Subject: Water sampling quadcopter

Hello,

We supply water authorities and environmental labs from a catalogue. Their field staff still take samples from boats. We want a folding quadcopter with a sampling winch and bucket that one person can carry to the bank, unfold by hand and fly. We expect to sell 2,000 a year.

The bucket should bring back at least 1.3 litres from 20 m below the aircraft, and come up from there within two minutes. Rate the winch for 2.5 kg on the line, bucket included. The aircraft must hover for 20 minutes with a full bucket, and land with the bucket hoisted. If the bucket snags, the pilot must be able to free the aircraft at once.

Ready to fly with an empty bucket, it may weigh 8.5 kg. Folded, with the bucket off, it must fit a space of 500 x 500 x 500 mm in our transport case.

The same aircraft does survey work, so the winch must come off without tools. Our cameras weigh up to 1 kg and have a twist-lock plug with a 24 mm spigot, fed with 13.6 V at up to 4 A. They belong under the nose, shielded from vibration.

It works in rain and spray: IP45 with the arms open. It should watch for obstacles ahead, behind, on both sides, above and below, and hold its height over open water. The pilot needs to see the bucket reach the surface. Batteries are changed in the field, by hand.

Materials, processes and suppliers are up to you.

Regards

## Design

**What the bucket asks of the rotors**

The mass budget is 7.13 kg with an empty bucket of 0.35 kg. A stock gear motor puts the winch about 0.18 kg over its share, so I count on 7.3 kg. With 2.5 kg on the line in place of the empty bucket, the rotors lift 9.5 kg, or 23 N each.

Propeller size decides the flying time. With a full bucket (8.8 kg), four 533 mm propellers need about 4 x 136 W of ideal power. At 65% rotor and 85% drive efficiency that is 985 W, plus 30 W for electronics. Two 274 Wh packs, used to 80%, then last 26 minutes. Propellers of 400 mm would fold smaller, but need a third more power and last just under 20 minutes. I take 533 mm.

At 23 N and some 3,300 rpm each rotor needs about 0.67 N m. A direct-drive 6009 outrunner gives 0.7 N m steadily and 1.3 N m at peak, which is about 45 N of thrust. No gearing is needed.

**Four long arms beside one short body**

The front arms measure 331 mm from hinge to rotor, the rear arms 268 mm. Open, the closest propellers, the rear pair, pass about 49 mm apart. If all arms folded flat, front and rear tubes would cross in the same strip beside the body. So the rear hinge pins are rolled 20 degrees about the arm, and the folding tip rises some 90 mm over the front arm.

Full thrust bends a front arm with 45 N x 0.331 m = 15 N m; I design for 16. The arms are 24 x 22 mm carbon tubes. Where the tube leaves its ferrule it sees 45 N x 288 mm / 399 mm³ = 32 MPa.

**A lock without play**

A plain sliding sleeve is simpler, but 0.1 mm of play over a 40 mm seat moves the rotor 0.8 mm at every change of thrust. Here the ferrule swings into a half-round cradle, and a sleeve screws over both. Two turns draw a 4 degree cone tight. The ferrule's half collar spans 180 degrees and lands on the cradle's lips, so the two form a closed ring; an open half-round would twist. The cradle is an A380 die casting and the ferrule is milled from 7075-T6, both with reamed pin holes; the sleeve is glass-filled nylon.

**Motor and propeller hang under the tip**

The speed controller lies under the motor's roof, above the windings. Vanes in the bell draw air past both. Two 686 bearings carry a hardened 6 mm shaft, and thrust goes from the bell's shoulder into the lower bearing. The blades pivot on a milled 7075 hub, so they fold by hand and fling open.

**The winch belongs under the rotors' middle**

Hanging the winch from the nose connector would save its rails. But 24.5 N there, 127 mm ahead of the rotors' middle, adds 2.6 N to each front rotor, and motors that already need 0.67 of their 0.7 N m have no room for 11% more. Under the belly the line leaves 24 mm behind the middle and adds only 0.5 N to each rear rotor.

A worm gear motor gives 0.55 N m at 160 rpm, and 0.75 at peak. A spur gear motor would need a brake as well; the worm holds the load by itself. Line of 0.8 mm would wind to 44 mm across and ask 24.5 N x 22 mm = 0.54 N m at its outer layer, with next to nothing left for friction. So the drum holds 25 m of 0.6 mm line, which takes 0.60 of the room, winds to 35 mm and asks 24.5 N x 17.5 mm = 0.43 N m. The whole line comes in in about 25 m / (π x 24.5 mm x 160 rpm) = 2.0 minutes.

A servo blade sweeps across the line's ceramic eye to free a snagged bucket. Its 0.5 N m gives about 27 N at the line, 18 mm away.

**A bucket that fills from below**

A tube of 154 mm bore and 81 mm height holds 1.5 litres. A silicone disc lifts 8 mm off the floor while the bucket sinks. The gap at its rim, π x 86 x 8 = 2,160 mm², matches the four 26 mm inlets. Clear acrylic shows the sample.

**Body, packs and legs**

Plates on standoffs would need no moulds, but leave the electronics open to spray. At 2,000 a year I mould a closed body: a nylon chassis and belly cover carry the loads, PC-ABS shells close the rest. A die-cast spine stands between the packs. One sprung latch holds both; pulled out and turned a quarter, it frees them to slide aft.

For a hard landing I take three times the weight on one leg, 280 N. Where the 22 mm strut enters its socket, that bends it with 280 N x 104 mm / 331 mm³ = 88 MPa. The lower leg screws see about 800 N each, so their inserts have flanges and are set from inside the wall. The hoisted bucket hangs 28 mm above the ground.

**Connector and lookouts**

The nose connector hangs on four rubber balls. A pin through each keeps a camera aboard if the rubber tears. With the winch fitted, a plug with a dome camera sits there and watches the bucket.

Stereo cameras look in six directions. A radar in the pod's tail measures height. It stands 126 mm behind the line, so its window lies clear of the bucket's 82.5 mm radius.

**Wires through the hinges**

Each arm's bundle holds two AWG18 power wires, a throttle pair and an aerial lead. Clips and rubber bungs grip it on both sides of the fold, with slack between. The rear bundles bend on about 4.5 mm while the arm swings, tighter than I would like. A wire that breaks there stops a rotor, so safe folding is missed for now: this path must be widened and proven by repeated folding. Its radius, and where the slack then lies, have to be worked out.

**Assembly and service**

Stubs, spine and tower go on the chassis first, then boards, deck, legs and arms. The covers, nose mount, packs and propellers follow. The winch is built on its pod lid as a unit. It slides into two rails and is locked by a thumb screw. Its lead is taped to a leg and ends in a twist-lock plug, so it comes off without tools but wants fresh tape afterwards.

**Check against the brief**

- Sample: volume met, 1.5 litres; how tightly the valve holds it is to be tested. Depth: met, 25 m of line.
- Hoisting time: met by calculation; 20 m take 20 m / (π x 28 mm x 160 rpm) = 1.4 minutes.
- 2.5 kg on the line: to be tested. The outer layer asks 0.43 of 0.55 N m, which leaves 0.12 N m for friction in the line's guides. The thin line's strength, knots included, has to be tested. The rotors run near their steady torque too.
- Hover of 20 minutes: to be tested; 26 estimated.
- Mass: met, 7.3 to 7.4 kg.
- Folded size: met, about 440 x 450 x 440 mm with the blades laid along the arms.
- Landing with the bucket hoisted: met on level ground, 28 mm clear. The hard landing wants a drop test.
- Freeing a snag: to be tested on wet line.
- Arms unfolded by hand: missed for now, because folding may break the rear arms' wires. Their path must be widened and proven by repeated folding.
- Winch taken off and packs changed by hand: met, though the tape on the winch's lead must be renewed.
- Camera connector: voltage met, 13.6 V. The fit isn't shown: the socket's 24 mm bore leaves a 24 mm spigot no play. Bore, lock and contacts must be matched to a drawing of the cameras' plug, which I have yet to ask for. The full 4 A is missed, because the fuse has the same rating and the wires are laid out for 2.6 A; both, and the supply behind them, must be sized for a steady 4 A and then tested. The mount is to be tested with 1 kg, because its pins lie close against the balls' ends and may stiffen them.
- IP45: to be tested. Seams and upright lenses need a bead of sealant, and the rating holds only with the arms locked.
- Obstacles: missed below while the winch is fitted, because its pod covers the downward cameras. Met in the other five directions. The downward cameras must move to where neither pod nor bucket blocks them; the place has to be worked out.
- Height over water: to be tested. The bucket still echoes from the side of the beam, and the winch board must drop that echo. On survey flights the radar stays behind with the winch, and cameras judge smooth water badly; whether satellite positioning alone then holds the height needs its own trial, and if it doesn't, the radar must move to the body.
- View of the bucket: to be tested. At 20 m it spans 0.46 degrees, which would be 5 to 6 pixels of a 1080p picture 160 degrees wide. So the dome camera has a narrower lens: 40 degrees gives 0.46 x 1920 / 40 = 22 pixels. That picture is only about 22 degrees high, so the test must show that the bucket stays in it while the aircraft leans into wind.
- Yearly 2,000: the moulded and cast pieces suit it; not costed, nor are the 8,000 ferrules to be milled.

The arm lock is the structural weak spot. I estimate up to 160 MPa at one place in the ferrule's knuckle at 16 N m, about the yield of an A380 casting. The first locks need a proof load. An arm that breaks there drops the aircraft, and the ears, 0.7 mm away, leave no room for a thicker knuckle. So the ferrule is milled from 7075-T6, which yields at about 500 MPa, three times that stress.

**Arms not yet fit to fly**

The model that follows doesn't have four changes yet: the wider path for the rear wires, the new place for the downward cameras, the 4 A feed to the camera connector and that connector's match to the cameras' plug. The first two hold up its release: each could let it come down on someone.

design.py (build123d, millimetres) builds the pieces and their assembly, and ends with product, the parts list, where each made piece names the folder of its shop programs. Its other words: bodies: what moves as one, the first standing still; joins: how the copies of a body hold; joints: a tree, each at 0 in the pose drawn; stops: copies that meet at the end of a range; couples: gears, screws, belts and cables; followers: pushed along until they touch; springs: their two ends; cables: drawn only; order: each copy with the way it comes from, and how far; show: about six seconds of the product at work; carries: the load of its use; yearly: how many are made in a year; spec: the ratings, loads, sizes and flows of such a product; drives: what moves each axis; tools: tool points with their payload; balances: it walks, flies, swims or balances; harnesses: wires and cables with their ends, holds and runs, cut to length. Part 1 of 5:

FILE: design.py
"""Folding industrial quadcopter with a water sampling winch: arms folded, bucket on its line."""
import math
from collections import defaultdict
from functools import cache

from build123d import *

# The body's datum lies in the plane of the arms, above the middle of the skids; the nose points to -y.

# ---- General
DRAFT = 0.7  # degrees, on moulded and die-cast walls
SLOPE = math.tan(math.radians(DRAFT))
SHUT = math.tan(math.radians(3.2))  # the lean of an edge along which a mould's halves shut on each other
WALL, COVE, RIB_COVE = 2, 1, 0.5  # the wall, and the radii in its corners and at the roots of ribs
M2_CLEAR, M3_CLEAR, M3_CORE, INSERT_D, INSERT_L, CLINCH_HOLE = 2.2, 3.4, 2.5, 4, 4, 4.2
BOSS_D, PILOT = 6.2, 2.3  # for 2.9 thread-forming screws
SMALL_BOSS_D, SMALL_PILOT, SMALL_CLEAR = 5, 1.75, 2.5  # for 2.2 thread-forming screws
DRILL_POINT = 0.3  # length of a 118 degree point, in diameters
UP, DOWN, FORE, AFT, PORT, STARBOARD = (0, 0, 1), (0, 0, -1), (0, -1, 0), (0, 1, 0), (1, 0, 0), (-1, 0, 0)
SIDES = (1, -1)

# ---- Arms: place of the hinge on the arm's axis, heading when open, roll of the hinge pin, length to the rotor
FRONT_HINGE, FRONT_HEADING, FRONT_ROLL, FRONT_ARM = (93, -141), -33, 1.6, 331
REAR_HINGE, REAR_HEADING, REAR_ROLL, REAR_ARM = (81, 115), 38.5, 20, 268
FOLD = 117
ARM_D, TUBE_WALL = 24, 1

# ---- Arm hinge: x along the arm, y toward the pin
PIN_OFFSET, PIN_D, PIN_PLAY, PIN_HEAD_D, PIN_HEAD_H = 16, 4, 0.04, 7, 1.5
PIN_GROOVE_D, PIN_CLIP_T, PIN_TIP, PIN_END_PLAY = 3.2, 0.6, 2.2, 0.3  # DIN 6799 3.2
KNUCKLE_R, KNUCKLE_HALF, EAR_IN, EAR_OUT, TOE_R = 4, 7, 7.7, 13, 6.5
ROOT_END, ROOT_HALF = -13, 15
TANG_END, TANG_HALF, TANG_W, STUB_BORE = -43, 13, 25.4, 21
TANG_SCREWS_BELOW, TANG_SCREWS_ABOVE, TANG_TAPER = [(-19, -6), (-19, 6), (-32, 0)], [(-19, -6), (-19, 6), (-37, -6.5), (-37, 6.5)], 0.3
CRADLE_L, CRADLE_R, CRADLE_FLATS = 40, 15, 4
RIB_R, RIB_W, RIB_PITCH, RIB_FIRST, RIB_HALF, RIB_LEAD = 16.2, 3, 6.5, 11, 12.5, 4.2
CONE_L, CONE_ANGLE, HALF_COLLAR_L, O_RING_CORD, O_RING_GROOVE_W, O_RING_GROOVE_D = 5, 4, 8, 1, 1.4, 25.6
BED_PLAY, LIP_PLAY = 0.05, 0.2  # round the ferrule, at the bottom of the cradle and at its lips
FERRULE_R, FERRULE_TAPER, FERRULE_L, FERRULE_BORE, TUBE_START = 13.2, 0.4, 43, 19, 7
SLEEVE_START, SLEEVE_L, SLEEVE_R, SLEEVE_FLUTES = 10.5, 44, 19, 24
FRONT_SLEEVE_TRAVEL, REAR_SLEEVE_TRAVEL = 5.5 * RIB_PITCH, 11.75 * RIB_PITCH
THREAD_START, THREAD_END, THREAD_GROOVE, RELIEF_END, TAKE_UP, SLEEVE_NOSE = 13.5, 24.5, 3.8, 31, 2.3, 6.5
GASH_W, GASH_TURN = 16.5, -15  # across both ends of the sleeve's thread
TUBE_PEG_D, TUBE_PEG_X = 4, -17  # the clamp's pegs clock the motor on the tube
RING_D, RING_L = 28, 10
ROOT_BUNG, TIP_BUNG, BUNG_L = 11, -10, 6

# ---- Arm tip: x outward from the rotor's axis, z up from the tube's axis
SKIRT_R, SKIRT_Z, PLATE_Z, PLATE_T = 34, -34, -28, 1.6
NECK = [(-3, -15.5, 5), (22, -15.5, 5), (31, -9, 3), (31, 9, 3), (22, 15.5, 5), (-3, 15.5, 5)]
NECK_TOP, NECK_LEAN, TIP_WALL = 21, 0.03, 1.8
TRUNK_BACK, CLAMP_END, CLAMP_R, CLAMP_GAP, TUBE_END = -31, -38, 15, 0.4, -1
APRON_START, APRON_KNEE, APRON_Z = 14, 22, -24
CLAMP_SCREWS = [(x, y) for x in (-25, -9) for y in (-17, 17)]
CLAMP_BOSS_D, CLAMP_BOSS_H, CLAMP_SEAT = 8.4, 12, 3.5
LAMP_W, LAMP_H, LAMP_Z, LAMP_FACE, LAMP_DEPTH, LAMP_PITCH = 13, 33, -4, 31, 5, 9.4
MAST_TOP, MAST_WALL, MAST_SEAM_X, TIP_INLET_W = 86, 1.4, 16, 13
MAST_ROWS = [(34, 3, 29, 12), (MAST_TOP, 8, 27, 10)]  # z, back, front, half width
RTK_X, RTK_R, RTK_TOP_R, RTK_RIM, RTK_TOP, RTK_LUGS = 21, 27, 23.5, 28, 67, (60, 180, 300)

# ---- Motor: a 6009 outrunner, hanging
ESC_D, ESC_Z, ESC_T = 63, -33, 1.2
LEDGE_D, POST_D, POST_TOP, POST_SPIGOT, POST_HOLE, WASHER_T = 8.6, 7, -31.4, 4.6, 5.1, 0.5
POST_NIP = 0.1  # the posts end so far under the roof's top
POST_END = PLATE_Z - POST_NIP
MOTOR_SCREWS = [(x, y) for x in (-9, 9) for y in (-24.5, 24.5)]
BASE_R, BASE_TOP, BASE_T, BASE_HUB_R, BASE_END = 29, -34.5, 3, 11, -52.5
STATOR_D, STATOR_BORE, STATOR_TOP, STACK, COIL_END, SLOTS, POLES = 60, 18, -40.5, 9, 2, 24, 28
SHAFT_D, SHAFT_PRESS, SHAFT_TOP, SHAFT_END = 6, 0.02, -34.6, -64
BEARING_D, BEARING_W, BEARING_PRESS, BEARING_LAND, UPPER_BEARING = 13, 5, 0.01, 11.5, -42  # 686 bearings
SHIM_T, SHAFT_GROOVE_D, SHAFT_CLIP_D, SHAFT_CLIP_T = 0.5, 5, 11, 0.7  # DIN 6799 5
BELL_R, BELL_BORE, BELL_TOP, BELL_END, BELL_FLOOR, MAGNET_SEAT = 33.5, 65, -35.2, -56, 1.5, -49.5
BELL_BOSS_R, BELL_GROOVES, GROOVE_W, GROOVE_DEPTH = 12, (-51.5, -53, -54.5), 0.8, 2
VANES, VANE_R, VANE_T, VANE_H, PILLAR_R, PILLAR_W = 12, 14, 1.6, 2.2, 30.4, 5

# ---- Propeller, 533 x 254
HUB_TOP, HUB_T, HUB_W, HUB_POST_L, HUB_POST_W, HUB_SCREW = -61, 6, 14, 22, 9, 7.5
PIVOT_R, PIVOT_D, PIVOT_PLAY, BLADE_ROOT_D, BLADE_ROOT_T, BLADE_WASHER_T, CLAMP_PLATE_T = 24, 6, 0.03, 17, 6, 0.5, 2
POST_H = BLADE_ROOT_T + 2 * BLADE_WASHER_T
BLADE_Z = HUB_TOP - HUB_T - POST_H / 2
# span from the pivot, leading edge, trailing edge, blade angle, thickness
BLADE_ROWS = [(4.5, 6, -6, 0, 5.6), (16, 13, -14, 6, 5.6), (32, 16, -24, 23, 4.8), (52, 17, -28, 28, 4.4), (80, 16, -26, 21, 3.8), (110, 15, -23, 17, 3.2),
              (140, 14, -19, 14, 2.8), (172, 13, -15, 12, 2.4), (202, 12, -12, 10, 2), (224, 6, -12, 9, 1.7), (242, -7, -15, 8, 1.4)]
BLADE_DROOP = 2.2
BLADE_SWING = 121.5  # each way from the open place, until the blade meets the hub

# ---- Body
CHASSIS_TOP, SEAM_Z, BELLY_Z = 15, -13, -24
CHASSIS_FRONT, CHASSIS_SIDE, BODY_HALF, TAIL_CORNER = -142, 58, 63, -27
PAN = [(36, -140, 8), (58, -100, 25), (56, 78, 20), (44, 108, 14)]
PAN_INSET = 10
NOSE_SEAM, BULKHEAD_Y, BODY_END = -101, -62, 113
NOSE_TOP_Y, NOSE_FOOT_Y, NOSE_HALF, NOSE_BROW, CHIN_Z = -149, -144, 35, 138, -11
DECK_Z, DECK_RIM, ROOF_Z = 119, 140, 144
EYE_Z, STEREO_X, STEREO_Y, STEREO_D = 117, 51, -139, 14
PILOT_CAMERA_X, PILOT_CAMERA_D, PILOT_CAMERA_Y, RANGER_X, RANGER_Z = -11, 18, -141, 16, (113, 126)
FRONT_BAR_Y, FRONT_BAR_SCREW = -120, 30
LENS_D, RANGER_D, RANGER_PITCH, BAR_H, BAR_T = 10, 9, 10.4, 12, 6
DECK_EYE_Z, SIDE_BAR_Y, SIDE_BASE, REAR_BASE, SHORT_BASE = 131, -11, 112, 98, 60
BAR_EAR, BAR_EAR_BACK, SHORT_BAR_SCREW, BEACON_SCREW = 28, 12.5, 18, 19
TOP_BAR_Y, TOP_BEACON_Y, BELLY_BAR_Y, BELLY_BEACON_Y, BEACON_D, BEACON_PITCH = 72, 26, 89, 73, 12, 18
ROOF_SCREWS = [(s * x, y) for s in SIDES for x, y in ((44, -54), (48, 88))]
BUTTON_AT, BUTTON_D = (0, -6), 10
NOSE_SCREWS = [(s * 52, z) for s in SIDES for z in (26, 92)]
BELLY_SCREWS = [(s * 42, y) for s in SIDES for y in (-46, 52)]
SPINE_HALF, SPINE_END, SPINE_SCREWS_Y, SPINE_SCREWS_Z = 5, 107, (-46, 44, 82), (30, 104)
PACK_Z, PACK_HALF, PACK_IN, PACK_OUT, PACK_BULGE, PACK_FRONT, PACK_END, PACK_WALL = 67, 50, 5.5, 67, 6, -60, 110, 1.6
PACK_PLAY, PACK_STOPS = 0.4, [(s * x, z) for s in SIDES for x, z in ((12, 50), (48, 50), (30, 86))]
PLUG_FLOAT, PLUG_REACH, PLUG_SPARE, PLUG_SCREW, CELL_PAD = 0.6, 12, 1.5, 17, (44, 140)
PACK_PANEL, PACK_GUIDE_X, PACK_PLUG_X, PACK_PLUG_W, PACK_PLUG_H = (-52, 100), 20, 24, 24, 10
CHASSIS_SPRUE, DECK_SPRUE, TOWER_SPRUE, SPRUE_RELIEF, BLANK_PORT = (50, -70), (36, 4), (14, 26), (7, 0.4), (30, -84)
GAUGE_Y, GAUGE_W, GAUGE_H, GAUGE_T, PACK_KEY, PACK_KEY_Z = -36, 3, 24, 1.4, 8, -18
TAIL_PANEL, BELLY_POCKET, BELLY_POCKET_AT, BELLY_CHANNEL_X = (84, 18, 5), (22, 14, 3), (24, 50), 15
LATCH_L, LATCH_D, LATCH_H, LATCH_PLATE_L, LATCH_SEAM, LATCH_SCREW, WEAR_PAD_R, WEAR_PAD_H = 42, 10, 16, 100, 32, 26, 24, 0.4
LATCH_Y, LATCH_WELL = PACK_END + WEAR_PAD_H + 0.1, 1.7
DOG_H, LATCH_LIFT, LATCH_FLOOR = 2.4, 1.5, 3.8
SHOULDER_D, SHOULDER_L, SHOULDER_HEAD_D, SHOULDER_THREAD = 4, 16, 7, 5  # shoulder screw 4 x 16, M3
SHOULDER_TOP = SHOULDER_L - LATCH_Y + SPINE_END
SPRING_WIRE, SPRING_D, SPRING_COILS, SPRING_FREE, SPRING_FITTED = 0.6, 5.6, 4, 11, SHOULDER_TOP - LATCH_FLOOR

# ---- Boards and cooling
BOARD_T = 1.6
POWER_BOARD, POWER_AT, POWER_HOLES = (76, 64), (0, -4, 7), [(s * 33, y) for s in SIDES for y in (-6, 6)]
ARM_SOCKET_X, ARM_PEG_Y, PAYLOAD_PEG_Y, SOCKET_PEG_D = 30, 25.4, 27.3, 3
POWER_PEGS = [(0, -PAYLOAD_PEG_Y)] + [(s * ARM_SOCKET_X, t * ARM_PEG_Y) for s in SIDES for t in SIDES]  # of the Micro-Fit and Mini-Fit sockets
RTK_BOARD, RTK_AT, RTK_HOLES = (50, 36), (0, 51, 7), [(-21.5, -10), (21.5, -10), (7, 14.5)]
CORE_BOARD, CORE_AT, CORE_HOLES = (88, 70), (0, -80, 67), [(s * 40, t * 31) for s in SIDES for t in SIDES]
FLIGHT_BOARD, FLIGHT_AT, FLIGHT_HOLES = (52, 44), (0, -20, 127), [(s * 22, t * 18) for s in SIDES for t in SIDES]
WINCH_BOARD, WINCH_AT, WINCH_HOLES = (52, 46), (2, 106, -42), [(s * 22, t * 19) for s in SIDES for t in SIDES]
WINCH_PEG = (-11.5, -18.3)  # of the Micro-Fit socket
LAMP_BOARD, LAMP_BOARD_T = (12, 31), 1
FRONT_CLIP, REAR_CLIP, CABLE_CLIP_BORE, CABLE_CLIP_W, CABLE_CLIP_SCREW = (ARM_SOCKET_X, -61, -90), (34, 77.5, 225), 5.4, 6, 7  # x, y and turn
CABLE_CLIP_TOP = CABLE_CLIP_BORE / 2 + 1
MODULE_W, MODULE_H = 45, 3.2  # OSM size L
PAD_W, PAD_T, SPACER_L = 36, 1, 4  # the pad is squeezed by a fifth
SINK_W, SINK_FOOT, SINK_BASE, SINK_H, SINK_FINS, SINK_SCREW, FAN_W, FAN_T, FAN_PITCH = 40, 60, 3, 14, 6, (26.5, 8), 40, 10, 32
GROMMET_D, GROMMET_WAIST, GROMMET_LIP = 4.8, 3.2, 1.8
LEAD_HOLE, LEAD_HOLE_Y, PAYLOAD_WAY, VIDEO_WAY = (18, 10, 4), -72, (-1.5, 4.2), (5, 1.1)  # the ways' x and diameter
INLET_Y, OUTLETS, MESH_T, GASKET_T, GASKET_GAP = -108, [(s * 24, 107) for s in SIDES], 0.2, 2, 1.35

# ---- Legs: z along the strut from the skid's axis
SKID_X, SKID_Z, LEG_Y, LEG_LEAN = 195, -260.5, 2, 25
SKID_D, SKID_L, STRUT_D, STRUT_START, STRUT_TOP = 18, 332, 22, 11, 278
FOOT_D, FOOT_GRIP = 27, 18
TEE_L, TEE_H, TEE_WALL, TEE_BLEND = 44, 37, 2.2, 4
SOCKET_Z, SOCKET_R, SPIGOT_D, SPIGOT_L, SPIGOT_PITCH, SPIGOT_RELIEF, FLANGE_T, FLANGE_HALF = 259, 15.2, 27, 14, 1.5, 2.5, 3.7, 24
SOCKET_WALL, TIE_PITCH, LEG_PAD = 2.5, 24.8, 4.3
SCREW_WELL_D = 6.4
TIE_SCREWS = [(s * 53.4, LEG_Y + t * TIE_PITCH / 2) for s in SIDES for t in SIDES]  # the belly cover ties the legs' walls together
LEG_SCREWS = [(LEG_Y + y, z) for y in (-19.5, 19.5) for z in (-8, 9)]
COLLAR_R, COLLAR_L, COLLAR_GAP, COLLAR_DEPTH, WING_R, WING_Z = 16.5, 30, 0.5, 19, 28, -13
STRUT_RING_D, KEY_W, KEY_L = 24.6, 9, 7

# ---- Nose mount: about the socket's axis
MOUNT_Y, DAMPER_AT, DAMPER_TILT, DAMPER_SPAN = -147, (61, 56, -66), 33, 17
DAMPER_BALL, DAMPER_NECK, EYELET_D, EYELET_T = 15, 9, 17.6, 4.6
DAMPER_END, SAFETY_DISC, SAFETY_TOP = (DAMPER_SPAN + EYELET_T) / 2 + 1.5, 16, 22.8
CHIN_SCREW, BRACKET_FOOT, BRACKET_NODE, CARRIER_KNEE = (15, 5), (40, -65), (46.5, -177, -36), (34, 31, -52)
STRUT_W, STRUT_H = 6.5, 4
CARRIER_D, CARRIER_Z, CARRIER_H, PORT_D, PORT_TOP, PORT_SOCKET_Z = 37, -62, 16, 31, -34, -40.5
PLUG_D, PLUG_END, DOME_D, DUST_CAP_D, DUST_CAP_H, DUST_CAP_EYE, DUST_CAP_AT = 37, -84, 15, 27, 11, 15, (24, -138, -70)
PORT_BORE = 24

# ---- Winch
LINE_Y, LINE_D, LINE_LENGTH = 4, 0.6, 25000
POD_TOP, POD_FRONT, POD_END, POD_HALF, POD_TAIL_HALF, POD_R = -37, -58, 150, 54, 51, 36
POD_TAIL_Z, POD_BOWL_END, POD_BOTTOM, POD_MOUTH = -88, 62, -113.5, 38
POD_SCREWS = [(s * x, y) for s in SIDES for x, y in ((34, -45), (36, 112))]
POD_BOSS_D = 4.4
RAIL_X, RAIL_W, RAIL_H, RAIL_L, RAIL_LIP, RAIL_SCREWS_Y = 31, 12, 8, 90, 4, (-26, 32)
LOCK_Y, LOCK_NOTCH, THUMB_L, SHOE_STOP = 37, 2, 35, 6  # from the rail's middle
SHOE_Z, SHEET_T, BEND_R = -29, 2, 2
FRAME_SCREWS = [(s * 27, y) for s in SIDES for y in (-27, 33)]
CHEEK_X, HANGER_X, FLANGE_X, FRAME_Y, SHELF_Z, SHELF_END = 14, 15.5, 33, (-36, 41), -92, 27
DRUM_X, DRUM_Z, DRUM_CORE, DRUM_WOUND, DRUM_FLANGE, DRUM_HALF, DRUM_CHEEK, DRUM_RIM = 0, -63.6, 14, 35, 48.7, 10, 3, 2  # wound at random, 60% full
GUARD_GAP, GUARD_SLOPE, GUARD_WALL, GUARD_END, GUARD_SCREWS, GUIDE_D, GUIDE_L = 0.4, 0.01, 1.6, 9.5, [(19.7, s * 6) for s in SIDES], 4, 2.4
DRUM_Y = -18  # the line slants to its guide eye, by 10 degrees from the full drum and 30 from the bare core
GEAR_BOX_L, GEAR_BOX_W, GEAR_BOX_H, GEAR_BOX_END, GEAR_MOTOR_D, GEAR_MOTOR_L, ENCODER_L = 46, 32, 28, 15, 27.7, 47, 10  # 4632 worm gearbox with a 395 motor
GEAR_SHAFT_D, GEAR_SHAFT_FLAT, GEAR_SHAFT_L, GEAR_FLAT_L, GEAR_BOSS = 8, 7, 18.5, 13, 13
GEAR_PILOT = GEAR_BOSS + 0.1  # this hole centres the gear motor and the drum guard on each other
GEAR_SCREWS = [(y, z) for y in (-9, 24) for z in (-9, 9)]  # M3
JOURNAL_D, DRUM_BEARING_D, DRUM_BEARING_W = 10, 15, 4  # flanged 6700 bearing
EYE_D, EYE_RIM, CUTTER_T, CUTTER_EDGE, CUTTER_OPEN, CUTTER_STROKE, CUTTER_SCREW_ROOM = 6, 1.5, 1, 15.5, 78, 30, 7
SERVO_AT, SERVO_HOLES, SERVO_EAR_T, SERVO_POST_L, HORN_TOP, HORN_T, HORN_BOLT_R, HORN_HOLE = (3, 22), (8.6, -19.2), 2.5, 15, 15, 1.5, 10, 1.7  # 20 g micro servo
SERVO_SCREWS, SERVO_Z = [(SERVO_AT[0] - x, SERVO_AT[1]) for x in SERVO_HOLES], SHELF_Z + SERVO_POST_L + SERVO_EAR_T
LIMIT_AT, LEAD_D, LEAD_NOTCH, LEAD_Y = (13.8, LINE_Y), 5, 6, 53
RADAR_Y, RADAR_SEAT = 130, -77  # in the pod's tail, from where it looks down past the bucket's rim
RADAR_T, RADAR_PITCH, RADAR_PILOT_L = 3, 22, 7.3
RADAR_SCREWS = [(s * RADAR_PITCH / 2, RADAR_Y) for s in SIDES]

# ---- Bucket: z up from its underside, x along the handle
BUCKET_DROP, BUCKET_TURN = 524, 33
BUCKET_D, BUCKET_H, BUCKET_WALL, BUCKET_PLATE, RIM_D, BUCKET_MOUTH = 160, 87, 3, 3, 165, 134
INLET_D, INLET_R, VALVE_D, VALVE_T, VALVE_HUB, VALVE_LIFT, STEM_D = 26, 24, 86, 2, 9, 8, 6
LUG_X, LUG_T, LUG_W, LUG_H, LUG_TAB = 74, 5, 22, 25, 12
FLAP_R, FLAP_T, FLAP_PIN_D, FLAP_PIN_Y, FLAP_PIN_Z, FLAP_OPEN = 72, 2, 4, 5, 4.5, 69
HANDLE_Z, HANDLE_RISE, HANDLE_H, HANDLE_T, TENON_H = 100, 11, 11, 8, 5
COUPLING_PIN_Z, COUPLING_PIN_D, COUPLING_D, COUPLING_NECK, COUPLING_Z, KNOB_Z, COUPLING_TOP = 127, 4, 35, 20, 122, 133, 145
KNOT_D, KNOT_SEAT, LINE_HOLE = 5, 5, 1.2
HANDLE_EYE = COUPLING_PIN_Z - HANDLE_Z - 0.5

AIR = Pos(0, 0, BUCKET_DROP)  # the body's datum above the floor


# ======================================================================== sketches and features

def polar(radius, degrees):
    return radius * math.cos(math.radians(degrees)), radius * math.sin(math.radians(degrees))


def rect(a0, a1, b0, b1, radius=0):
    return [(a0, b0, radius), (a1, b0, radius), (a1, b1, radius), (a0, b1, radius)]


def centred(width, height, radius=0, at=(0, 0)):
    return rect(at[0] - width / 2, at[0] + width / 2, at[1] - height / 2, at[1] + height / 2, radius)


def both_sides(half):
    """The corners of one side, and their mirror images."""
    return [*half, *[(-c[0], *c[1:]) for c in reversed(half)]]


def outline(corners, level=0, inset=0, axis="z"):
    """A sketch square to the axis: a polygon of corners (a, b, radius), drawn in by inset."""
    flat = [Vector(c[0], c[1]) for c in corners]
    hand = math.copysign(1, sum(a.cross(b).Z for a, b in zip(flat, flat[1:] + flat[:1])))
    lay = {"z": lambda p: (p.X, p.Y, level), "y": lambda p: (p.X, level, p.Y), "x": lambda p: (level, p.X, p.Y)}[axis]
    bends = []
    for k, corner in enumerate(corners):
        into, out = (flat[k] - flat[k - 1]).normalized(), (flat[(k + 1) % len(flat)] - flat[k]).normalized()
        point = flat[k] + Vector(-into.Y - out.Y, into.X + out.X) * (hand * inset / (1 + into.dot(out)))
        if len(corner) < 3 or not corner[2]:
            bends.append([lay(point)])
            continue
        turn = math.atan2(into.cross(out).Z, into.dot(out))
        radius = max(corner[2] - inset * hand * math.copysign(1, turn), 0.4)
        leg, bulge = radius * math.tan(abs(turn) / 2), radius / math.cos(turn / 2) - radius
        bends.append([lay(point - into * leg), lay(point + (out - into).normalized() * bulge), lay(point + out * leg)])
    edges = []
    for before, bend in zip(bends[-1:] + bends, bends):
        edges.append(Edge.make_line(before[-1], bend[0]))
        if len(bend) > 1:
            edges.append(Edge.make_three_point_arc(*bend))
    return Face(Wire(edges))


def prism(corners, levels, axis="z"):
    """A solid through one outline at several (level, inset)."""
    return Solid.make_loft([outline(corners, level, inset, axis).outer_wire() for level, inset in levels], ruled=True)


def stepped(corners, levels, axis="z", mode=Mode.ADD):
    """Feature: a ruled loft through one outline at several (level, inset)."""
    loft([outline(corners, level, inset, axis) for level, inset in levels], ruled=True, mode=mode)


def coved(corners, levels, radius=COVE):
    """The room inside a moulding: a prism along z from its mouth to its floor, whose edges are round."""
    (start, _), (end, inset) = levels
    room = prism([(x, y, r and max(r, inset + radius + 0.3)) for x, y, r in corners], levels)
    return room.fillet(radius, room.edges().group_by(Axis.Z)[-1 if end > start else 0])


def drafted(corners, start, end, axis="z", mode=Mode.ADD, inset=0):
    """Feature: an extrusion that narrows by the draft from start to end."""
    stepped(corners, [(start, inset), (end, inset + abs(end - start) * SLOPE)], axis, mode)


def straight(corners, start, end, axis="z", mode=Mode.ADD):
    """Feature: a plain extrusion."""
    extrude(outline(corners, start, 0, axis), end - start, dir={"x": PORT, "y": AFT, "z": UP}[axis], mode=mode)


def turned(profile, mode=Mode.ADD):
    """Feature: corners (r, z, radius) revolved about z."""
    revolve(outline(profile, axis="y"), Axis.Z, mode=mode)


def turned_along(profile, mode=Mode.ADD, start=0, angle=360):
    """Feature: corners (x, r, radius) revolved about x."""
    revolve(outline(profile).rotate(Axis.X, start), Axis.X, angle, mode=mode)


def cone(d0, d1, length, at, way=UP):
    plane = Plane(at, z_dir=way)
    return Solid.make_cylinder(d0 / 2, length, plane) if d0 == d1 else Solid.make_cone(d0 / 2, d1 / 2, length, plane)


def rods(d, length, places, way=UP, mode=Mode.ADD):
    add([cone(d, d, length, at, way) for at in places], mode=mode)


def holes(d, depth, places, way=DOWN):
    rods(d, depth, places, way, Mode.SUBTRACT)


def pegs(d, length, places, way=UP, mode=Mode.ADD):
    """Feature: drafted round pegs, d across at their tips."""
    add([cone(d + 2 * length * SLOPE, d, length, at, way) for at in places], mode=mode)


def bosses(length, places, way=UP, d=BOSS_D, pilot=PILOT, depth=9):
    """Feature: screw bosses with cored pilot holes."""
    pegs(d, length, places, way)
    holes(pilot, min(depth, length + 0.8), [Vector(at) + Vector(way) * length for at in places], -Vector(way))


def tapped(depth, mouths):
    """Feature: blind M3 holes at (place, way), drilled three pitches deeper than the thread."""
    end = depth + 1.5
    hole = Solid.revolve(outline([(0, 0), (1.5, 0), (1.5, depth), (M3_CORE / 2, depth), (M3_CORE / 2, end), (0, end + M3_CORE * DRILL_POINT)], axis="y"), 360, Axis.Z)
    add([aim(at, way) * hole for at, way in mouths], mode=Mode.SUBTRACT)


def at_z(points, z):
    return [(x, y, z) for x, y in points]


def at_y(points, y):
    return [(x, y, z) for x, z in points]


def spot(frame, *point):
    """Where a point of a frame lies."""
    return tuple((frame * Pos(*point)).position)


def way_of(frame, way):
    """Where a direction of a frame points."""
    return tuple(Vector(spot(frame, *way)) - frame.position)


def aim(at, way, across=None):
    """A place whose z points that way."""
    return Plane(at, x_dir=across, z_dir=way).location


def arm_root(front, side):
    (x, y), heading = (FRONT_HINGE, FRONT_HEADING) if front else (REAR_HINGE, REAR_HEADING)
    return Pos(side * x, y) * Rot(0, 0, heading if side > 0 else 180 - heading)


def hinge_roll(front, side):
    """The turn about the arm that brings the pin to the side to which the arm folds."""
    roll = FRONT_ROLL if front else REAR_ROLL
    return roll if front == (side > 0) else 180 - roll


ROOTS = [arm_root(front, side) for front in (True, False) for side in SIDES]
CABLE_CLIPS = [Pos(s * x, y) * Rot(0, 0, s * turn) for x, y, turn in (FRONT_CLIP, REAR_CLIP) for s in SIDES]
POWER_PLACE, RTK_PLACE, WINCH_PLACE = (Pos(at) * Rot(0, 180, 0) for at in (POWER_AT, RTK_AT, WINCH_AT))  # parts downward
CORE_PLACE, FLIGHT_PLACE = Pos(CORE_AT) * Rot(90, 0, 0), Pos(FLIGHT_AT)
DECK_BARS = [aim((s * (BODY_HALF - WALL - 0.3), SIDE_BAR_Y, DECK_EYE_Z), (s, 0, 0), (0, s, 0)) for s in SIDES] + [aim((0, BODY_END - WALL - 0.3, DECK_EYE_Z), AFT, STARBOARD)]
BELLY_BAR, BELLY_BEACON = (Pos(0, y, BELLY_Z + WALL + sunk) * Rot(0, 180, 0) for y, sunk in ((BELLY_BAR_Y, GASKET_GAP), (BELLY_BEACON_Y, 3.2)))
LEG = Pos(SKID_X, LEG_Y, SKID_Z) * Rot(0, -LEG_LEAN, 0)
RAIL_SCREWS = [(s * (RAIL_X + (RAIL_W + RAIL_LIP) / 2), y) for s in SIDES for y in RAIL_SCREWS_Y]
BRACKET_FEET = [(s * BRACKET_FOOT[0], BRACKET_FOOT[1]) for s in SIDES]
CHIN_SCREWS = [(s * CHIN_SCREW[0], CHIN_SCREW[1]) for s in SIDES]
FAN_HOLES = [(s * FAN_PITCH / 2, t * FAN_PITCH / 2) for s in SIDES for t in SIDES]
SINK_HOLES = [(s * SINK_SCREW[0], s * SINK_SCREW[1]) for s in SIDES]


def lens_row(base):
    """Diameter and place of the windows of a stereo pair and its ranger."""
    return [(d, s * pitch / 2) for d, pitch in ((LENS_D, base), (RANGER_D, RANGER_PITCH)) for s in SIDES]


# ======================================================================== body

def chassis_plan():
    front, rear = ROOTS[0], ROOTS[2]
    corner = lambda root, x, y, radius=0: (*spot(root, x, y, 0)[:2], radius)
    return both_sides([(43, CHASSIS_FRONT, 20), corner(front, ROOT_END, -ROOT_HALF), corner(front, ROOT_END, ROOT_HALF), corner(front, -45.5, ROOT_HALF, 6),
                       (BODY_HALF, BULKHEAD_Y, 20), (CHASSIS_SIDE, -35, 20), (CHASSIS_SIDE, corner(rear, -41.3, -ROOT_HALF)[1], 10),
                       corner(rear, ROOT_END, -ROOT_HALF), corner(rear, ROOT_END, ROOT_HALF), corner(rear, TAIL_CORNER, ROOT_HALF, 8)])


CHASSIS_END = spot(ROOTS[2], TAIL_CORNER, ROOT_HALF, 0)[1]


def pack_guides(start, end, sprue):
    """Feature: the ribs on which the packs slide, and the stub of the sprue."""
    rib = prism(rect(-0.9, 0.9, BULKHEAD_Y + 2, SPINE_END - 2), [(start, 0), (end, 0)])
    add([Pos(side * x, 0) * rib for side in SIDES for x in (PACK_GUIDE_X - 3, PACK_GUIDE_X + 3, 52)] + [cone(5, 5, end - start, (*sprue, start))])


@cache
def make_chassis():
    ceiling, flare, pad = CHASSIS_TOP - WALL, (CHASSIS_TOP - SEAM_Z) * SLOPE, LEG_PAD
    with BuildPart() as chassis:
        stepped(chassis_plan(), [(SEAM_Z, 0), (CHASSIS_TOP - 1, flare), (CHASSIS_TOP, 1.1)])
        add(coved(chassis_plan(), [(SEAM_Z, WALL - flare), (ceiling, WALL)]), mode=Mode.SUBTRACT)
        mouth = coved(rect(ROOT_END - 6, ROOT_END + 2, -TANG_HALF, TANG_HALF), [(SEAM_Z, -0.15), (ceiling, flare - 0.15)])
        add([root * mouth for root in ROOTS], mode=Mode.SUBTRACT)  # the stubs' tangs lie in the four roots
        straight(rect(-44, 44, NOSE_SEAM + 3, BULKHEAD_Y - 3, 4), ceiling, CHASSIS_TOP, mode=Mode.SUBTRACT)  # cable way
        straight(rect(-28, 28, -132, NOSE_SEAM - 5, 4), ceiling, CHASSIS_TOP, mode=Mode.SUBTRACT)  # air way
        stepped(centred(*TAIL_PANEL), [(CHASSIS_END - 0.5, 0), (CHASSIS_END + 0.7, 1.2)], "y")  # tail panel
        pack_guides(CHASSIS_TOP, PACK_Z - PACK_HALF, CHASSIS_SPRUE)
        ribs = [prism(centred(2 * CHASSIS_SIDE - 3, 1.4, at=(0, y)), [(ceiling, 0), (ceiling - 3.5, 0.1)]) for y in (-54, -24, 14, 32, 64)]
        leg_pads = [prism(rect(s * (CHASSIS_SIDE - pad - flare), s * (CHASSIS_SIDE - 1), y - 4.5, y + 4.5), [(ceiling, 0), (SEAM_Z + 0.5, flare)]) for s in SIDES for y, _ in LEG_SCREWS[::2]]
        chin_pads = [prism(rect(x - 4.5, x + 4.5, CHASSIS_FRONT + 1, CHASSIS_FRONT + pad + flare), [(ceiling, 0), (0, flare / 2)]) for x, _ in CHIN_SCREWS]
        add(ribs + leg_pads + chin_pads)
        rods(6, 0.7 * TANG_TAPER, [spot(root, x, y, ceiling) for root in ROOTS for x, y in TANG_SCREWS_ABOVE[2:]], DOWN)  # seats for the tangs' drafted ends
        add([cone(INSERT_D, INSERT_D, pad + 1, (s * CHASSIS_SIDE, y, z), (-s, 0, 0)) for s in SIDES for y, z in LEG_SCREWS], mode=Mode.SUBTRACT)
        holes(INSERT_D, pad + 1, at_y(CHIN_SCREWS, CHASSIS_FRONT), AFT)
        holes(M3_CLEAR, WALL + 1, [(0, y, CHASSIS_TOP) for y in SPINE_SCREWS_Y] + [spot(root, x, y, CHASSIS_TOP) for root in ROOTS for x, y in TANG_SCREWS_ABOVE])
        bosses(ceiling - POWER_AT[2], [(*spot(POWER_PLACE, x, y, 0)[:2], ceiling) for x, y in POWER_HOLES], DOWN)
        bosses(ceiling - RTK_AT[2], [(*spot(RTK_PLACE, x, y, 0)[:2], ceiling) for x, y in RTK_HOLES], DOWN, SMALL_BOSS_D, SMALL_PILOT)
        bosses(ceiling - SEAM_Z, at_z(BELLY_SCREWS + TIE_SCREWS, ceiling), DOWN)
        bosses(ceiling - CABLE_CLIP_TOP, [spot(clip, 0, CABLE_CLIP_SCREW, ceiling) for clip in CABLE_CLIPS], DOWN, SMALL_BOSS_D, SMALL_PILOT, 6)
        for frame, pitch in ((BELLY_BAR, SHORT_BAR_SCREW), (BELLY_BEACON, BEACON_SCREW)):
            _, y, z = frame.position
            bosses(ceiling - z - BAR_T, [(s * pitch, y, ceiling) for s in SIDES], DOWN, SMALL_BOSS_D, SMALL_PILOT, 6)
    return chassis.part


BELLY_POCKETS = [centred(*BELLY_POCKET, (s * BELLY_POCKET_AT[0], BELLY_POCKET_AT[1])) for s in SIDES]


@cache
def make_belly_cover():
    under, floor = SEAM_Z - WALL, BELLY_Z + WALL
    wells = BELLY_SCREWS + TIE_SCREWS
    rib = both_sides([(0.7, SEAM_Z - 1), (0.8, floor, RIB_COVE), (1.5, floor), (1.5, BELLY_Z)])
    with BuildPart() as room:
        add(coved(both_sides(PAN), [(SEAM_Z, 1.2), (floor, PAN_INSET + 0.8)], WALL))
        pegs(9, SEAM_Z - floor, at_z(wells, floor), mode=Mode.SUBTRACT)
        for pocket in BELLY_POCKETS:
            drafted(pocket, floor, floor + WALL, mode=Mode.SUBTRACT, inset=-1.8)
        for x, y in TIE_SCREWS[:2]:  # ribs from leg to leg
            straight([(y + across, *rest) for across, *rest in rib], -x, x, "x", Mode.SUBTRACT)
    with BuildPart() as belly:
        stepped(chassis_plan(), [(SEAM_Z, 0), (under + 0.8, 0.05), (under, 0.8)])
        stepped(both_sides(PAN), [(under, 0), (BELLY_Z, PAN_INSET)])
        add(room.part, mode=Mode.SUBTRACT)
        pegs(6.2, under - BELLY_Z, at_z(wells, BELLY_Z), mode=Mode.SUBTRACT)
        holes(M3_CLEAR, WALL, at_z(wells, SEAM_Z) + [spot(root, x, y, SEAM_Z) for root in ROOTS for x, y in TANG_SCREWS_BELOW])
        pegs(8, 2.5, at_z(RAIL_SCREWS + BRACKET_FEET, floor))
        holes(INSERT_D, WALL + 2.5, at_z(RAIL_SCREWS + BRACKET_FEET, BELLY_Z), UP)
        with BuildSketch(Plane.XY.offset(BELLY_Z)):
            with Locations((0, INLET_Y)), GridLocations(5, 0, 9, 1):  # air inlet
                SlotOverall(24, 2.4, rotation=90)
            with Locations((0, LEG_Y)), GridLocations(7, TIE_PITCH, 2, 3):  # vents under the power board
                SlotOverall(18, 2.4, rotation=90)
            with Locations((0, LEAD_HOLE_Y)):  # way for the gimbal socket's lead
                RectangleRounded(*LEAD_HOLE)
            for d, x in lens_row(SHORT_BASE):
                with Locations((x, BELLY_BAR_Y)):
                    Circle(d / 2)
            with Locations((0, BELLY_BEACON_Y)), GridLocations(BEACON_PITCH, 0, 2, 1):
                Circle(BEACON_D / 2)
        extrude(amount=WALL, mode=Mode.SUBTRACT)
        for side in SIDES:  # blanked ports for a second gimbal
            straight(centred(12, 18, 3, (side * BLANK_PORT[0], BLANK_PORT[1])), BELLY_Z - 0.6, BELLY_Z)
        for pocket in BELLY_POCKETS:
            stepped(pocket, [(BELLY_Z, 0), (floor + 0.2, 1)], mode=Mode.SUBTRACT)
        with BuildSketch(Plane.XY.offset(BELLY_Z)):  # two rows of shallow channels
            with Locations((0, LEG_Y)), GridLocations(2 * BELLY_CHANNEL_X, 20, 2, 3):
                RectangleRounded(5, 18, 1.5)
        extrude(amount=0.7, mode=Mode.SUBTRACT)
    return belly.part


@cache
def make_lead_grommet():
    """Shuts the belly round the payload's two leads; a knife slits it to lay them in"""
    with BuildPart() as grommet:
        stepped(centred(*LEAD_HOLE), [(-1.5, -1.4), (0, -1.5)])
        stepped(centred(*LEAD_HOLE), [(0, -0.1), (WALL, -0.1), (WALL + 0.4, -0.5), (WALL + 1.8, 0.4)])
        for x, d in (PAYLOAD_WAY, VIDEO_WAY):
            holes(d, WALL + 3.3, [(x, 0, -1.5)], UP)
    return grommet.part


SPINE_HOLES = ([((0, y, CHASSIS_TOP), UP) for y in SPINE_SCREWS_Y] + [((0, y, DECK_Z), DOWN) for y in SPINE_SCREWS_Y]
               + [((0, BULKHEAD_Y, z), AFT) for z in SPINE_SCREWS_Z] + [((0, SPINE_END, PACK_Z + k * LATCH_SCREW), FORE) for k in (-1, 0, 1)])
SPINE_THREAD = 7


@cache
def make_spine(as_cast=False):
    """The wall between the packs: a web with flanges, ribs and windows"""
    plate = rect(BULKHEAD_Y, SPINE_END, CHASSIS_TOP, DECK_Z, 1)
    bay_l, bay_h = (SPINE_END - BULKHEAD_Y - WALL) / 3, (DECK_Z - CHASSIS_TOP - WALL) / 2
    with BuildPart() as spine:
        stepped(plate, [(-SPINE_HALF, 0.1), (0, 0), (SPINE_HALF, 0.1)], "x")
        bays = [(BULKHEAD_Y + WALL / 2 + (column + 0.5) * bay_l, CHASSIS_TOP + WALL / 2 + (row + 0.5) * bay_h) for column in range(3) for row in range(2)]
        add([prism(centred(bay_l - WALL, bay_h - WALL, 4, bay), [(s * SPINE_HALF, 0), (s * 0.9, 0.3)], "x") for bay in bays for s in SIDES], mode=Mode.SUBTRACT)
        add([prism(centred(bay_l - 26, bay_h - 24, 8, bay), [(-1, -0.05), (0, 0), (1, -0.05)], "x") for bay in bays], mode=Mode.SUBTRACT)
        add([aim(at, way, PORT) * prism([(-3, 1), (3, 1), (3, SPINE_THREAD + 4, 2.5), (-3, SPINE_THREAD + 4, 2.5)], [(0.8 - SPINE_HALF, 0.2), (0, 0), (SPINE_HALF - 0.8, 0.2)], "x") for at, way in SPINE_HOLES])
        if not as_cast:
            tapped(SPINE_THREAD, SPINE_HOLES)
    return spine.part


TOWER_PLAN = both_sides([(BODY_HALF, NOSE_SEAM - 5), (BODY_HALF - 0.5, BULKHEAD_Y - 5, 4), (BODY_HALF - 5, BULKHEAD_Y, 4)])
PACK_PLUG_SCREWS = [(s * PACK_PLUG_X + t * PLUG_SCREW, PACK_Z) for s in SIDES for t in SIDES]

@cache
def make_tower():
    inner = BULKHEAD_Y - WALL
    with BuildPart() as tower:
        straight(TOWER_PLAN, CHASSIS_TOP - 1, DECK_Z + 1)
        stepped(TOWER_PLAN, [(CHASSIS_TOP - 1, WALL), (DECK_Z + 1, WALL)], mode=Mode.SUBTRACT)
        stepped(rect(-70, 70, CHASSIS_TOP, DECK_Z), [(BULKHEAD_Y, 0), (inner, 0), (NOSE_SEAM, 0.4)], "y", Mode.INTERSECT)
        pegs(9, inner - NOSE_SEAM, at_y(NOSE_SCREWS, inner), FORE)  # wells for the nose's screws
        pegs(6, inner - NOSE_SEAM, at_y(NOSE_SCREWS, BULKHEAD_Y), FORE, Mode.SUBTRACT)
        holes(M3_CLEAR, WALL, at_y(NOSE_SCREWS, NOSE_SEAM) + [(0, inner, z) for z in SPINE_SCREWS_Z], AFT)
        bosses(inner - CORE_AT[1], [(x, inner, CORE_AT[2] + z) for x, z in CORE_HOLES], FORE)
        bosses(4, at_y(PACK_PLUG_SCREWS, inner), FORE, SMALL_BOSS_D, SMALL_PILOT)
        for x, z in PACK_STOPS:  # they stop the packs short of the plugs' ends and off the air outlets
            pegs(4, PACK_FRONT - BULKHEAD_Y + (abs(z - PACK_Z) - 2) * SLOPE, [(x, BULKHEAD_Y, z)], AFT)
        pegs(4, PACK_FRONT - BULKHEAD_Y + 0.2, at_y([TOWER_SPRUE], BULKHEAD_Y), AFT)
        with BuildSketch(Plane.XZ.offset(-BULKHEAD_Y)):
            with Locations((0, PACK_Z)), GridLocations(2 * PACK_PLUG_X, 0, 2, 1):
                RectangleRounded(PACK_PLUG_W + 2 * PLUG_FLOAT, PACK_PLUG_H + 2 * PLUG_FLOAT, 1)
            with Locations(OUTLETS), GridLocations(5, 0, 4, 1):  # air outlets
                SlotOverall(17, 2.4, rotation=90)
        extrude(amount=WALL, mode=Mode.SUBTRACT)
    return tower.part


def nose_body(inset):
    """The nose's skin, or the room inside it: a leaning flat between two raked cheeks, under a sloping brow."""
    plan = lambda y: both_sides([(NOSE_HALF, y, 6), (41, -136, 12), (BODY_HALF + 4.4, NOSE_SEAM + 7)])
    rise = (ROOF_Z - NOSE_BROW) / (NOSE_SEAM - NOSE_TOP_Y)
    with BuildPart() as body:
        loft([outline(plan(NOSE_FOOT_Y), CHIN_Z - 1, inset), outline(plan(NOSE_TOP_Y), ROOF_Z + 2, inset)], ruled=True)
        split(bisect_by=Plane((0, NOSE_SEAM, ROOF_Z - 2 - inset), z_dir=(0, -rise / 2, 1)), keep=Keep.BOTTOM)
        brow = body.faces().sort_by(Axis.Z)[-1].edges()
        fillet(brow.sort_by(Axis.Y)[:-1], 3.2 - inset)
    return body.part


def nose_swellings(inset):
    """The shoulders that carry the stereo cameras, and the blisters lower on the cheeks."""
    swellings = []
    for side in SIDES:
        eye, shoulder = centred(20, 20, 9.5, (side * STEREO_X, EYE_Z)), centred(34, 40, 8, (side * (BODY_HALF - 17.2), EYE_Z - 1))
        swellings.append(Solid.make_loft([outline(eye, STEREO_Y + inset, inset, "y").outer_wire(), outline(shoulder, NOSE_SEAM + 1, inset, "y").outer_wire()], ruled=True))
        swellings.append(cone(11 - 2 * inset, 26 - 2 * inset, 26, (side * 41.5, -138 + inset, 53), AFT))
    return swellings


@cache
def make_nose():
    face_y = NOSE_TOP_Y + 1
    with BuildPart() as seams:  # the outline of the side panels
        for side in SIDES:
            stepped(rect(side * 42, side * 61, 19, 90, 3), [(NOSE_TOP_Y, 0), (NOSE_SEAM, 0)], "y")
            stepped(rect(side * 42, side * 61, 19, 90, 3), [(NOSE_TOP_Y, 0.7), (NOSE_SEAM, 0.7)], "y", Mode.SUBTRACT)
        add(Pos(0, 0.7, 0) * nose_body(0), mode=Mode.SUBTRACT)
    with BuildPart() as posts:  # screw bosses
        bosses(24, at_y(NOSE_SCREWS, NOSE_SEAM - 24), AFT)
        bosses(30, [(s * FRONT_BAR_SCREW, FRONT_BAR_Y - 30, EYE_Z) for s in SIDES], AFT, SMALL_BOSS_D - 0.6, SMALL_PILOT)
        bosses(8, [(PILOT_CAMERA_X + s * 13, PILOT_CAMERA_Y - 8, EYE_Z - s * 9) for s in SIDES], AFT, SMALL_BOSS_D, SMALL_PILOT, 5.5)
        pegs(8, WALL, at_y(CHIN_SCREWS, CHASSIS_FRONT - WALL), AFT)
        add(nose_body(WALL / 2), mode=Mode.INTERSECT)
    with BuildPart() as nose:
        add(nose_body(0))
        add(seams.part, mode=Mode.SUBTRACT)
        add(nose_swellings(0))
        add(cone(33, 30, 2, (PILOT_CAMERA_X, face_y + 0.7, EYE_Z), FORE))  # bezels
        stepped(centred(17, 30, 8.2, (RANGER_X, sum(RANGER_Z) / 2)), [(face_y + 0.7, 0), (face_y - 1.2, 1.2)], "y")
        for side in SIDES:  # antenna pegs
            pegs(4.4, 6, [(side * 41.5, -137, 53)], FORE)
            pegs(5, 11, [(side * (BODY_HALF + 1), NOSE_SEAM, EYE_Z - 2)], FORE)
        add(nose_body(WALL), mode=Mode.SUBTRACT)
        add(nose_swellings(WALL), mode=Mode.SUBTRACT)
        add(posts.part)
        straight(rect(-80, 80, NOSE_SEAM, 0), CHIN_Z - 5, ROOF_Z + 5, mode=Mode.SUBTRACT)
        straight(rect(-80, 80, CHASSIS_FRONT, 0), CHIN_Z - 5, CHASSIS_TOP, mode=Mode.SUBTRACT)  # it stands on the chassis; the chin laps over
        straight([(-80, CHASSIS_TOP), (-32, CHASSIS_TOP), (-29, CHIN_Z, 4), (29, CHIN_Z, 4), (32, CHASSIS_TOP), (80, CHASSIS_TOP), (80, -20), (-80, -20)], NOSE_TOP_Y, CHASSIS_FRONT, "y", Mode.SUBTRACT)
        add(cone(27, PILOT_CAMERA_D + 2, 1.5, (PILOT_CAMERA_X, face_y - 1.3, EYE_Z), AFT), mode=Mode.SUBTRACT)
        holes(PILOT_CAMERA_D, 5, [(PILOT_CAMERA_X, NOSE_TOP_Y, EYE_Z)], AFT)
        pegs(RANGER_D + 1, 6, [(RANGER_X, NOSE_TOP_Y - 1, z) for z in RANGER_Z], AFT, Mode.SUBTRACT)
        holes(STEREO_D, WALL, [(s * STEREO_X, STEREO_Y, EYE_Z) for s in SIDES], AFT)
        holes(M3_CLEAR, 6, at_y(CHIN_SCREWS, CHASSIS_FRONT), FORE)
    return nose.part


DECK_PLAN = both_sides([(BODY_HALF, NOSE_SEAM - 10, 0), (BODY_HALF, BODY_END, 6)])


@cache
def make_deck():
    floor, flare = DECK_Z + WALL, (DECK_RIM - DECK_Z) * SLOPE
    with BuildPart() as deck:
        stepped(DECK_PLAN, [(DECK_RIM, 0), (DECK_Z + 1, flare), (DECK_Z, 1)])
        for bar, base in zip(DECK_BARS, (SIDE_BASE, SIDE_BASE, REAR_BASE)):  # bezels
            add([bar * cone(16, 13, 1.8, (s * base / 2, 0, WALL - 0.3)) for s in SIDES])
        add(coved(DECK_PLAN, [(DECK_RIM, WALL), (floor, WALL + flare)]), mode=Mode.SUBTRACT)
        straight(rect(-BODY_HALF + WALL + 1, BODY_HALF - WALL - 1, NOSE_SEAM - 11, BULKHEAD_Y - WALL), DECK_Z, floor, mode=Mode.SUBTRACT)  # open to the tower
        straight([(NOSE_SEAM, DECK_RIM), (NOSE_SEAM + flare, DECK_Z), (NOSE_SEAM - 12, DECK_Z), (NOSE_SEAM - 12, DECK_RIM)], -70, 70, "x", Mode.SUBTRACT)
        for bar, base in zip(DECK_BARS, (SIDE_BASE, SIDE_BASE, REAR_BASE)):
            add([bar * cone(d, d + 0.2, 4, (x, 0, -0.1)) for d, x in lens_row(base)], mode=Mode.SUBTRACT)
            add(bar * prism(centred(RANGER_PITCH + 13, 12, 5.9), [(WALL - 0.4, 0.5), (WALL + 0.4, 0)]), mode=Mode.SUBTRACT)  # the ranger's oval
        pack_guides(PACK_Z + PACK_HALF + PACK_PLAY, DECK_Z, DECK_SPRUE)
        holes(M3_CLEAR, WALL, [(0, y, floor) for y in SPINE_SCREWS_Y])
        small = dict(d=SMALL_BOSS_D, pilot=SMALL_PILOT, depth=6)
        bosses(DECK_EYE_Z - 1 - floor, [(*spot(bar, s * BAR_EAR, 0, -BAR_EAR_BACK)[:2], floor) for bar in DECK_BARS for s in SIDES], **small)
        bosses(FLIGHT_AT[2] - GROMMET_LIP - floor, [(x, FLIGHT_AT[1] + y, floor) for x, y in FLIGHT_HOLES], **small)
        bosses(ROOF_Z - WALL - GASKET_GAP - BAR_T - floor, [(s * x, y, floor) for s in SIDES for x, y in ((SHORT_BAR_SCREW, TOP_BAR_Y), (BEACON_SCREW, TOP_BEACON_Y))], **small)
        bosses(DECK_RIM - floor, at_z(ROOF_SCREWS, floor), **small)
    return deck.part


@cache
def make_roof():
    lip = DECK_RIM - 1.6
    with BuildPart() as roof:
        stepped(DECK_PLAN, [(DECK_RIM, 0), (DECK_RIM + 1.2, 0.03), (ROOF_Z, 7)])
        stepped(DECK_PLAN, [(DECK_RIM, WALL + 0.2), (lip, WALL + 0.35)])  # a lip locates it in the deck and backs the sealant
        stepped(DECK_PLAN, [(lip, 3.4), (DECK_RIM, 3.5), (ROOF_Z - WALL, 7.5)], mode=Mode.SUBTRACT)
        straight([(NOSE_SEAM + 0.5, lip), (NOSE_SEAM, DECK_RIM), (NOSE_SEAM + 0.1, ROOF_Z - 1.2), (NOSE_SEAM + 3, ROOF_Z), (NOSE_SEAM - 12, ROOF_Z), (NOSE_SEAM - 12, lip)], -70, 70, "x", Mode.SUBTRACT)
        stepped(rect(-34, 34, -88, -24, 8), [(ROOF_Z, 0), (ROOF_Z + 0.8, 1.5)])  # pad for an upper payload
        stepped(rect(-41, 41, TOP_BAR_Y - 24, TOP_BAR_Y + 26, 8), [(ROOF_Z, 0), (ROOF_Z + 0.8, 1.5)])
        pegs(7.4, ROOF_Z - WALL - DECK_RIM, at_z(ROOF_SCREWS, ROOF_Z - WALL), DOWN)
        holes(4.8, 2.2, at_z(ROOF_SCREWS, ROOF_Z))
        holes(SMALL_CLEAR, 5, at_z(ROOF_SCREWS, ROOF_Z))
        for d, x in lens_row(SHORT_BASE):
            holes(d, 4, [(x, TOP_BAR_Y, ROOF_Z + 1)])
        holes(BEACON_D, WALL, [(s * BEACON_PITCH / 2, TOP_BEACON_Y, ROOF_Z) for s in SIDES])
        holes(BUTTON_D + 0.4, WALL, [(*BUTTON_AT, ROOF_Z)])
    return roof.part


@cache
def make_power_key():
    """A rubber key on a membrane whose rim is bonded under the roof, over a switch on the flight controller."""
    reach = ROOF_Z - WALL - FLIGHT_AT[2] - BOARD_T - 5.5
    with BuildPart() as key:
        turned([(0, 2.8), (BUTTON_D / 2 - 0.2, 2.8, 0.8), (BUTTON_D / 2, -0.5), (7.6, -0.5), (8, 0), (10, 0), (10.1, -1.3), (2.4, -1.3), (2, -reach), (0, -reach)])
    return key.part


# length and width, then length, width and place of each window
BAR_GASKET = (SHORT_BASE + 16, BAR_H + 4), [(LENS_D, LENS_D, -SHORT_BASE / 2), (RANGER_PITCH + RANGER_D, RANGER_D, 0), (LENS_D, LENS_D, SHORT_BASE / 2)]
BEACON_GASKET = (BEACON_PITCH + BEACON_D + 6, BEACON_D + 6), [(BEACON_D, BEACON_D, s * BEACON_PITCH / 2) for s in SIDES]


def foam_gasket(size, windows):
    """Closed-cell foam round the lenses; the cover squeezes it by a third"""
    with BuildPart() as gasket:
        with BuildSketch():
            RectangleRounded(*size, 3)
            for length, width, x in windows:
                with Locations((x, 0)):
                    if length > width:
                        SlotOverall(length, width, mode=Mode.SUBTRACT)
                    else:
                        Circle(width / 2, mode=Mode.SUBTRACT)
        extrude(amount=GASKET_T)
    return gasket.part


def make_bar_gasket():
    return foam_gasket(*BAR_GASKET)


def make_beacon_gasket():
    return foam_gasket(*BEACON_GASKET)


PACK_PLAN = [(PACK_IN, PACK_FRONT, 3), (PACK_OUT - 7, PACK_FRONT, 3), (PACK_OUT, PACK_FRONT + 7, 3), (PACK_OUT, PACK_END, 4), (PACK_IN, PACK_END, 3)]


def plug_notch(way):
    """Half of the window for a pack's socket"""
    height = (PACK_PLUG_H + 1) / 2
    return prism(centred(PACK_PLUG_W + 0.9, 8, at=(PACK_PLUG_X, PACK_FRONT)), [(0, -height * SHUT), (way * height, 0)])


def pack_bulge(inset):
    """The raised panel on a pack's outer side."""
    (front, end), half, top = PACK_PANEL, PACK_HALF - 3, PACK_OUT + PACK_BULGE - inset
    foot = [(front, 0), (front + 1, -half), (end - 1, -half), (end, 0), (end - 1, half), (front + 1, half)]
    crown = prism([(0, -PACK_HALF), (top - PACK_HALF * SLOPE, -PACK_HALF), (top, 0), (top - PACK_HALF * SLOPE, PACK_HALF), (0, PACK_HALF)], [(PACK_FRONT, 0), (PACK_END, 0)], "y")
    return prism(foot, [(PACK_OUT - 1 - inset, inset / 2), (top + 1, 11 + inset / 2)], "x") & crown


def pack_half(way):
    """Half of a pack's case, above (1) or below (-1) the weld."""
    flare = PACK_HALF * SLOPE
    with BuildPart() as half:
        stepped(PACK_PLAN, [(0, 0), (way * (PACK_HALF - 1.2), flare), (way * PACK_HALF, flare + 1.2)])
        add(pack_bulge(0))
        pad = prism(rect(PACK_IN + 2.5, WEAR_PAD_R + 2, PACK_END - 1.2, PACK_END + WEAR_PAD_H), [(0, 0), (way * WEAR_PAD_R, WEAR_PAD_R * SLOPE)])
        add(pad & cone(2 * WEAR_PAD_R, 2 * WEAR_PAD_R, 4, (0, PACK_END - 2, 0), AFT))  # the latch's round track stands proud
        add(coved(PACK_PLAN, [(0, PACK_WALL), (way * (PACK_HALF - PACK_WALL), PACK_WALL + flare)], PACK_WALL / 2), mode=Mode.SUBTRACT)
        add(pack_bulge(PACK_WALL), mode=Mode.SUBTRACT)
        split(bisect_by=Plane.XY, keep=Keep.TOP if way > 0 else Keep.BOTTOM)
        straight(rect(PACK_GUIDE_X - 1.85, PACK_GUIDE_X + 1.85, PACK_FRONT + 4, PACK_END - 4, 1.5), way * PACK_HALF, way * (PACK_HALF + 1.5))  # guide
        add(plug_notch(way), mode=Mode.SUBTRACT)
        drafted(centred(6, GAUGE_W + 0.4, at=(PACK_OUT + PACK_BULGE, GAUGE_Y)), 0, way * (GAUGE_H / 2 + 0.1), mode=Mode.SUBTRACT)
    return half.part


@cache
def make_pack_upper():
    return pack_half(1)


@cache
def make_pack_lower():
    inner = PACK_WALL + 0.1
    tongues = [centred(1.2, 30, at=(PACK_IN + inner + 0.6, y)) for y in (-5, 65)]
    tongues += [centred(14, 1.2, at=(48, y)) for y in (PACK_FRONT + inner + 0.6, PACK_END - inner - 0.6)]
    with BuildPart() as lower:
        add(pack_half(-1))
        for tongue in tongues:  # they locate the upper half for welding
            straight(tongue, 0, 2)
            stepped(tongue, [(0, -0.15), (1 - PACK_HALF, -0.7)])
        (x, z), (width, depth) = TOWER_SPRUE, SPRUE_RELIEF  # a relief for the scar of the tower's gate
        top = z - PACK_Z + width / 2
        drafted(centred(width, 2 * depth, at=(x, PACK_FRONT - top * SLOPE)), -PACK_HALF, top, mode=Mode.SUBTRACT, inset=-(PACK_HALF + top) * SLOPE)
        key, face = centred(PACK_KEY, PACK_KEY, 1.5, (GAUGE_Y, PACK_KEY_Z)), PACK_OUT + PACK_BULGE
        drafted(key, face, face - 0.6, "x", Mode.SUBTRACT)
        drafted(key, face - 0.6, face - 0.2, "x", inset=0.7)
    return lower.part


@cache
def make_gauge_lens():
    """Light guide for the four charge lamps."""
    with BuildPart() as lens:
        straight(centred(GAUGE_W, GAUGE_H), -GAUGE_T, 0)
        pegs(2.2, 0.5, [(0, (k - 1.5) * GAUGE_H / 4, 0) for k in range(4)])
    return lens.part


def sector(inner, outer, start, angle, z0, z1, mode=Mode.ADD):
    """Feature: a part of a ring about z."""
    revolve(outline(rect(inner, outer, z0, z1), axis="y").rotate(Axis.Z, start), Axis.Z, angle, mode=mode)
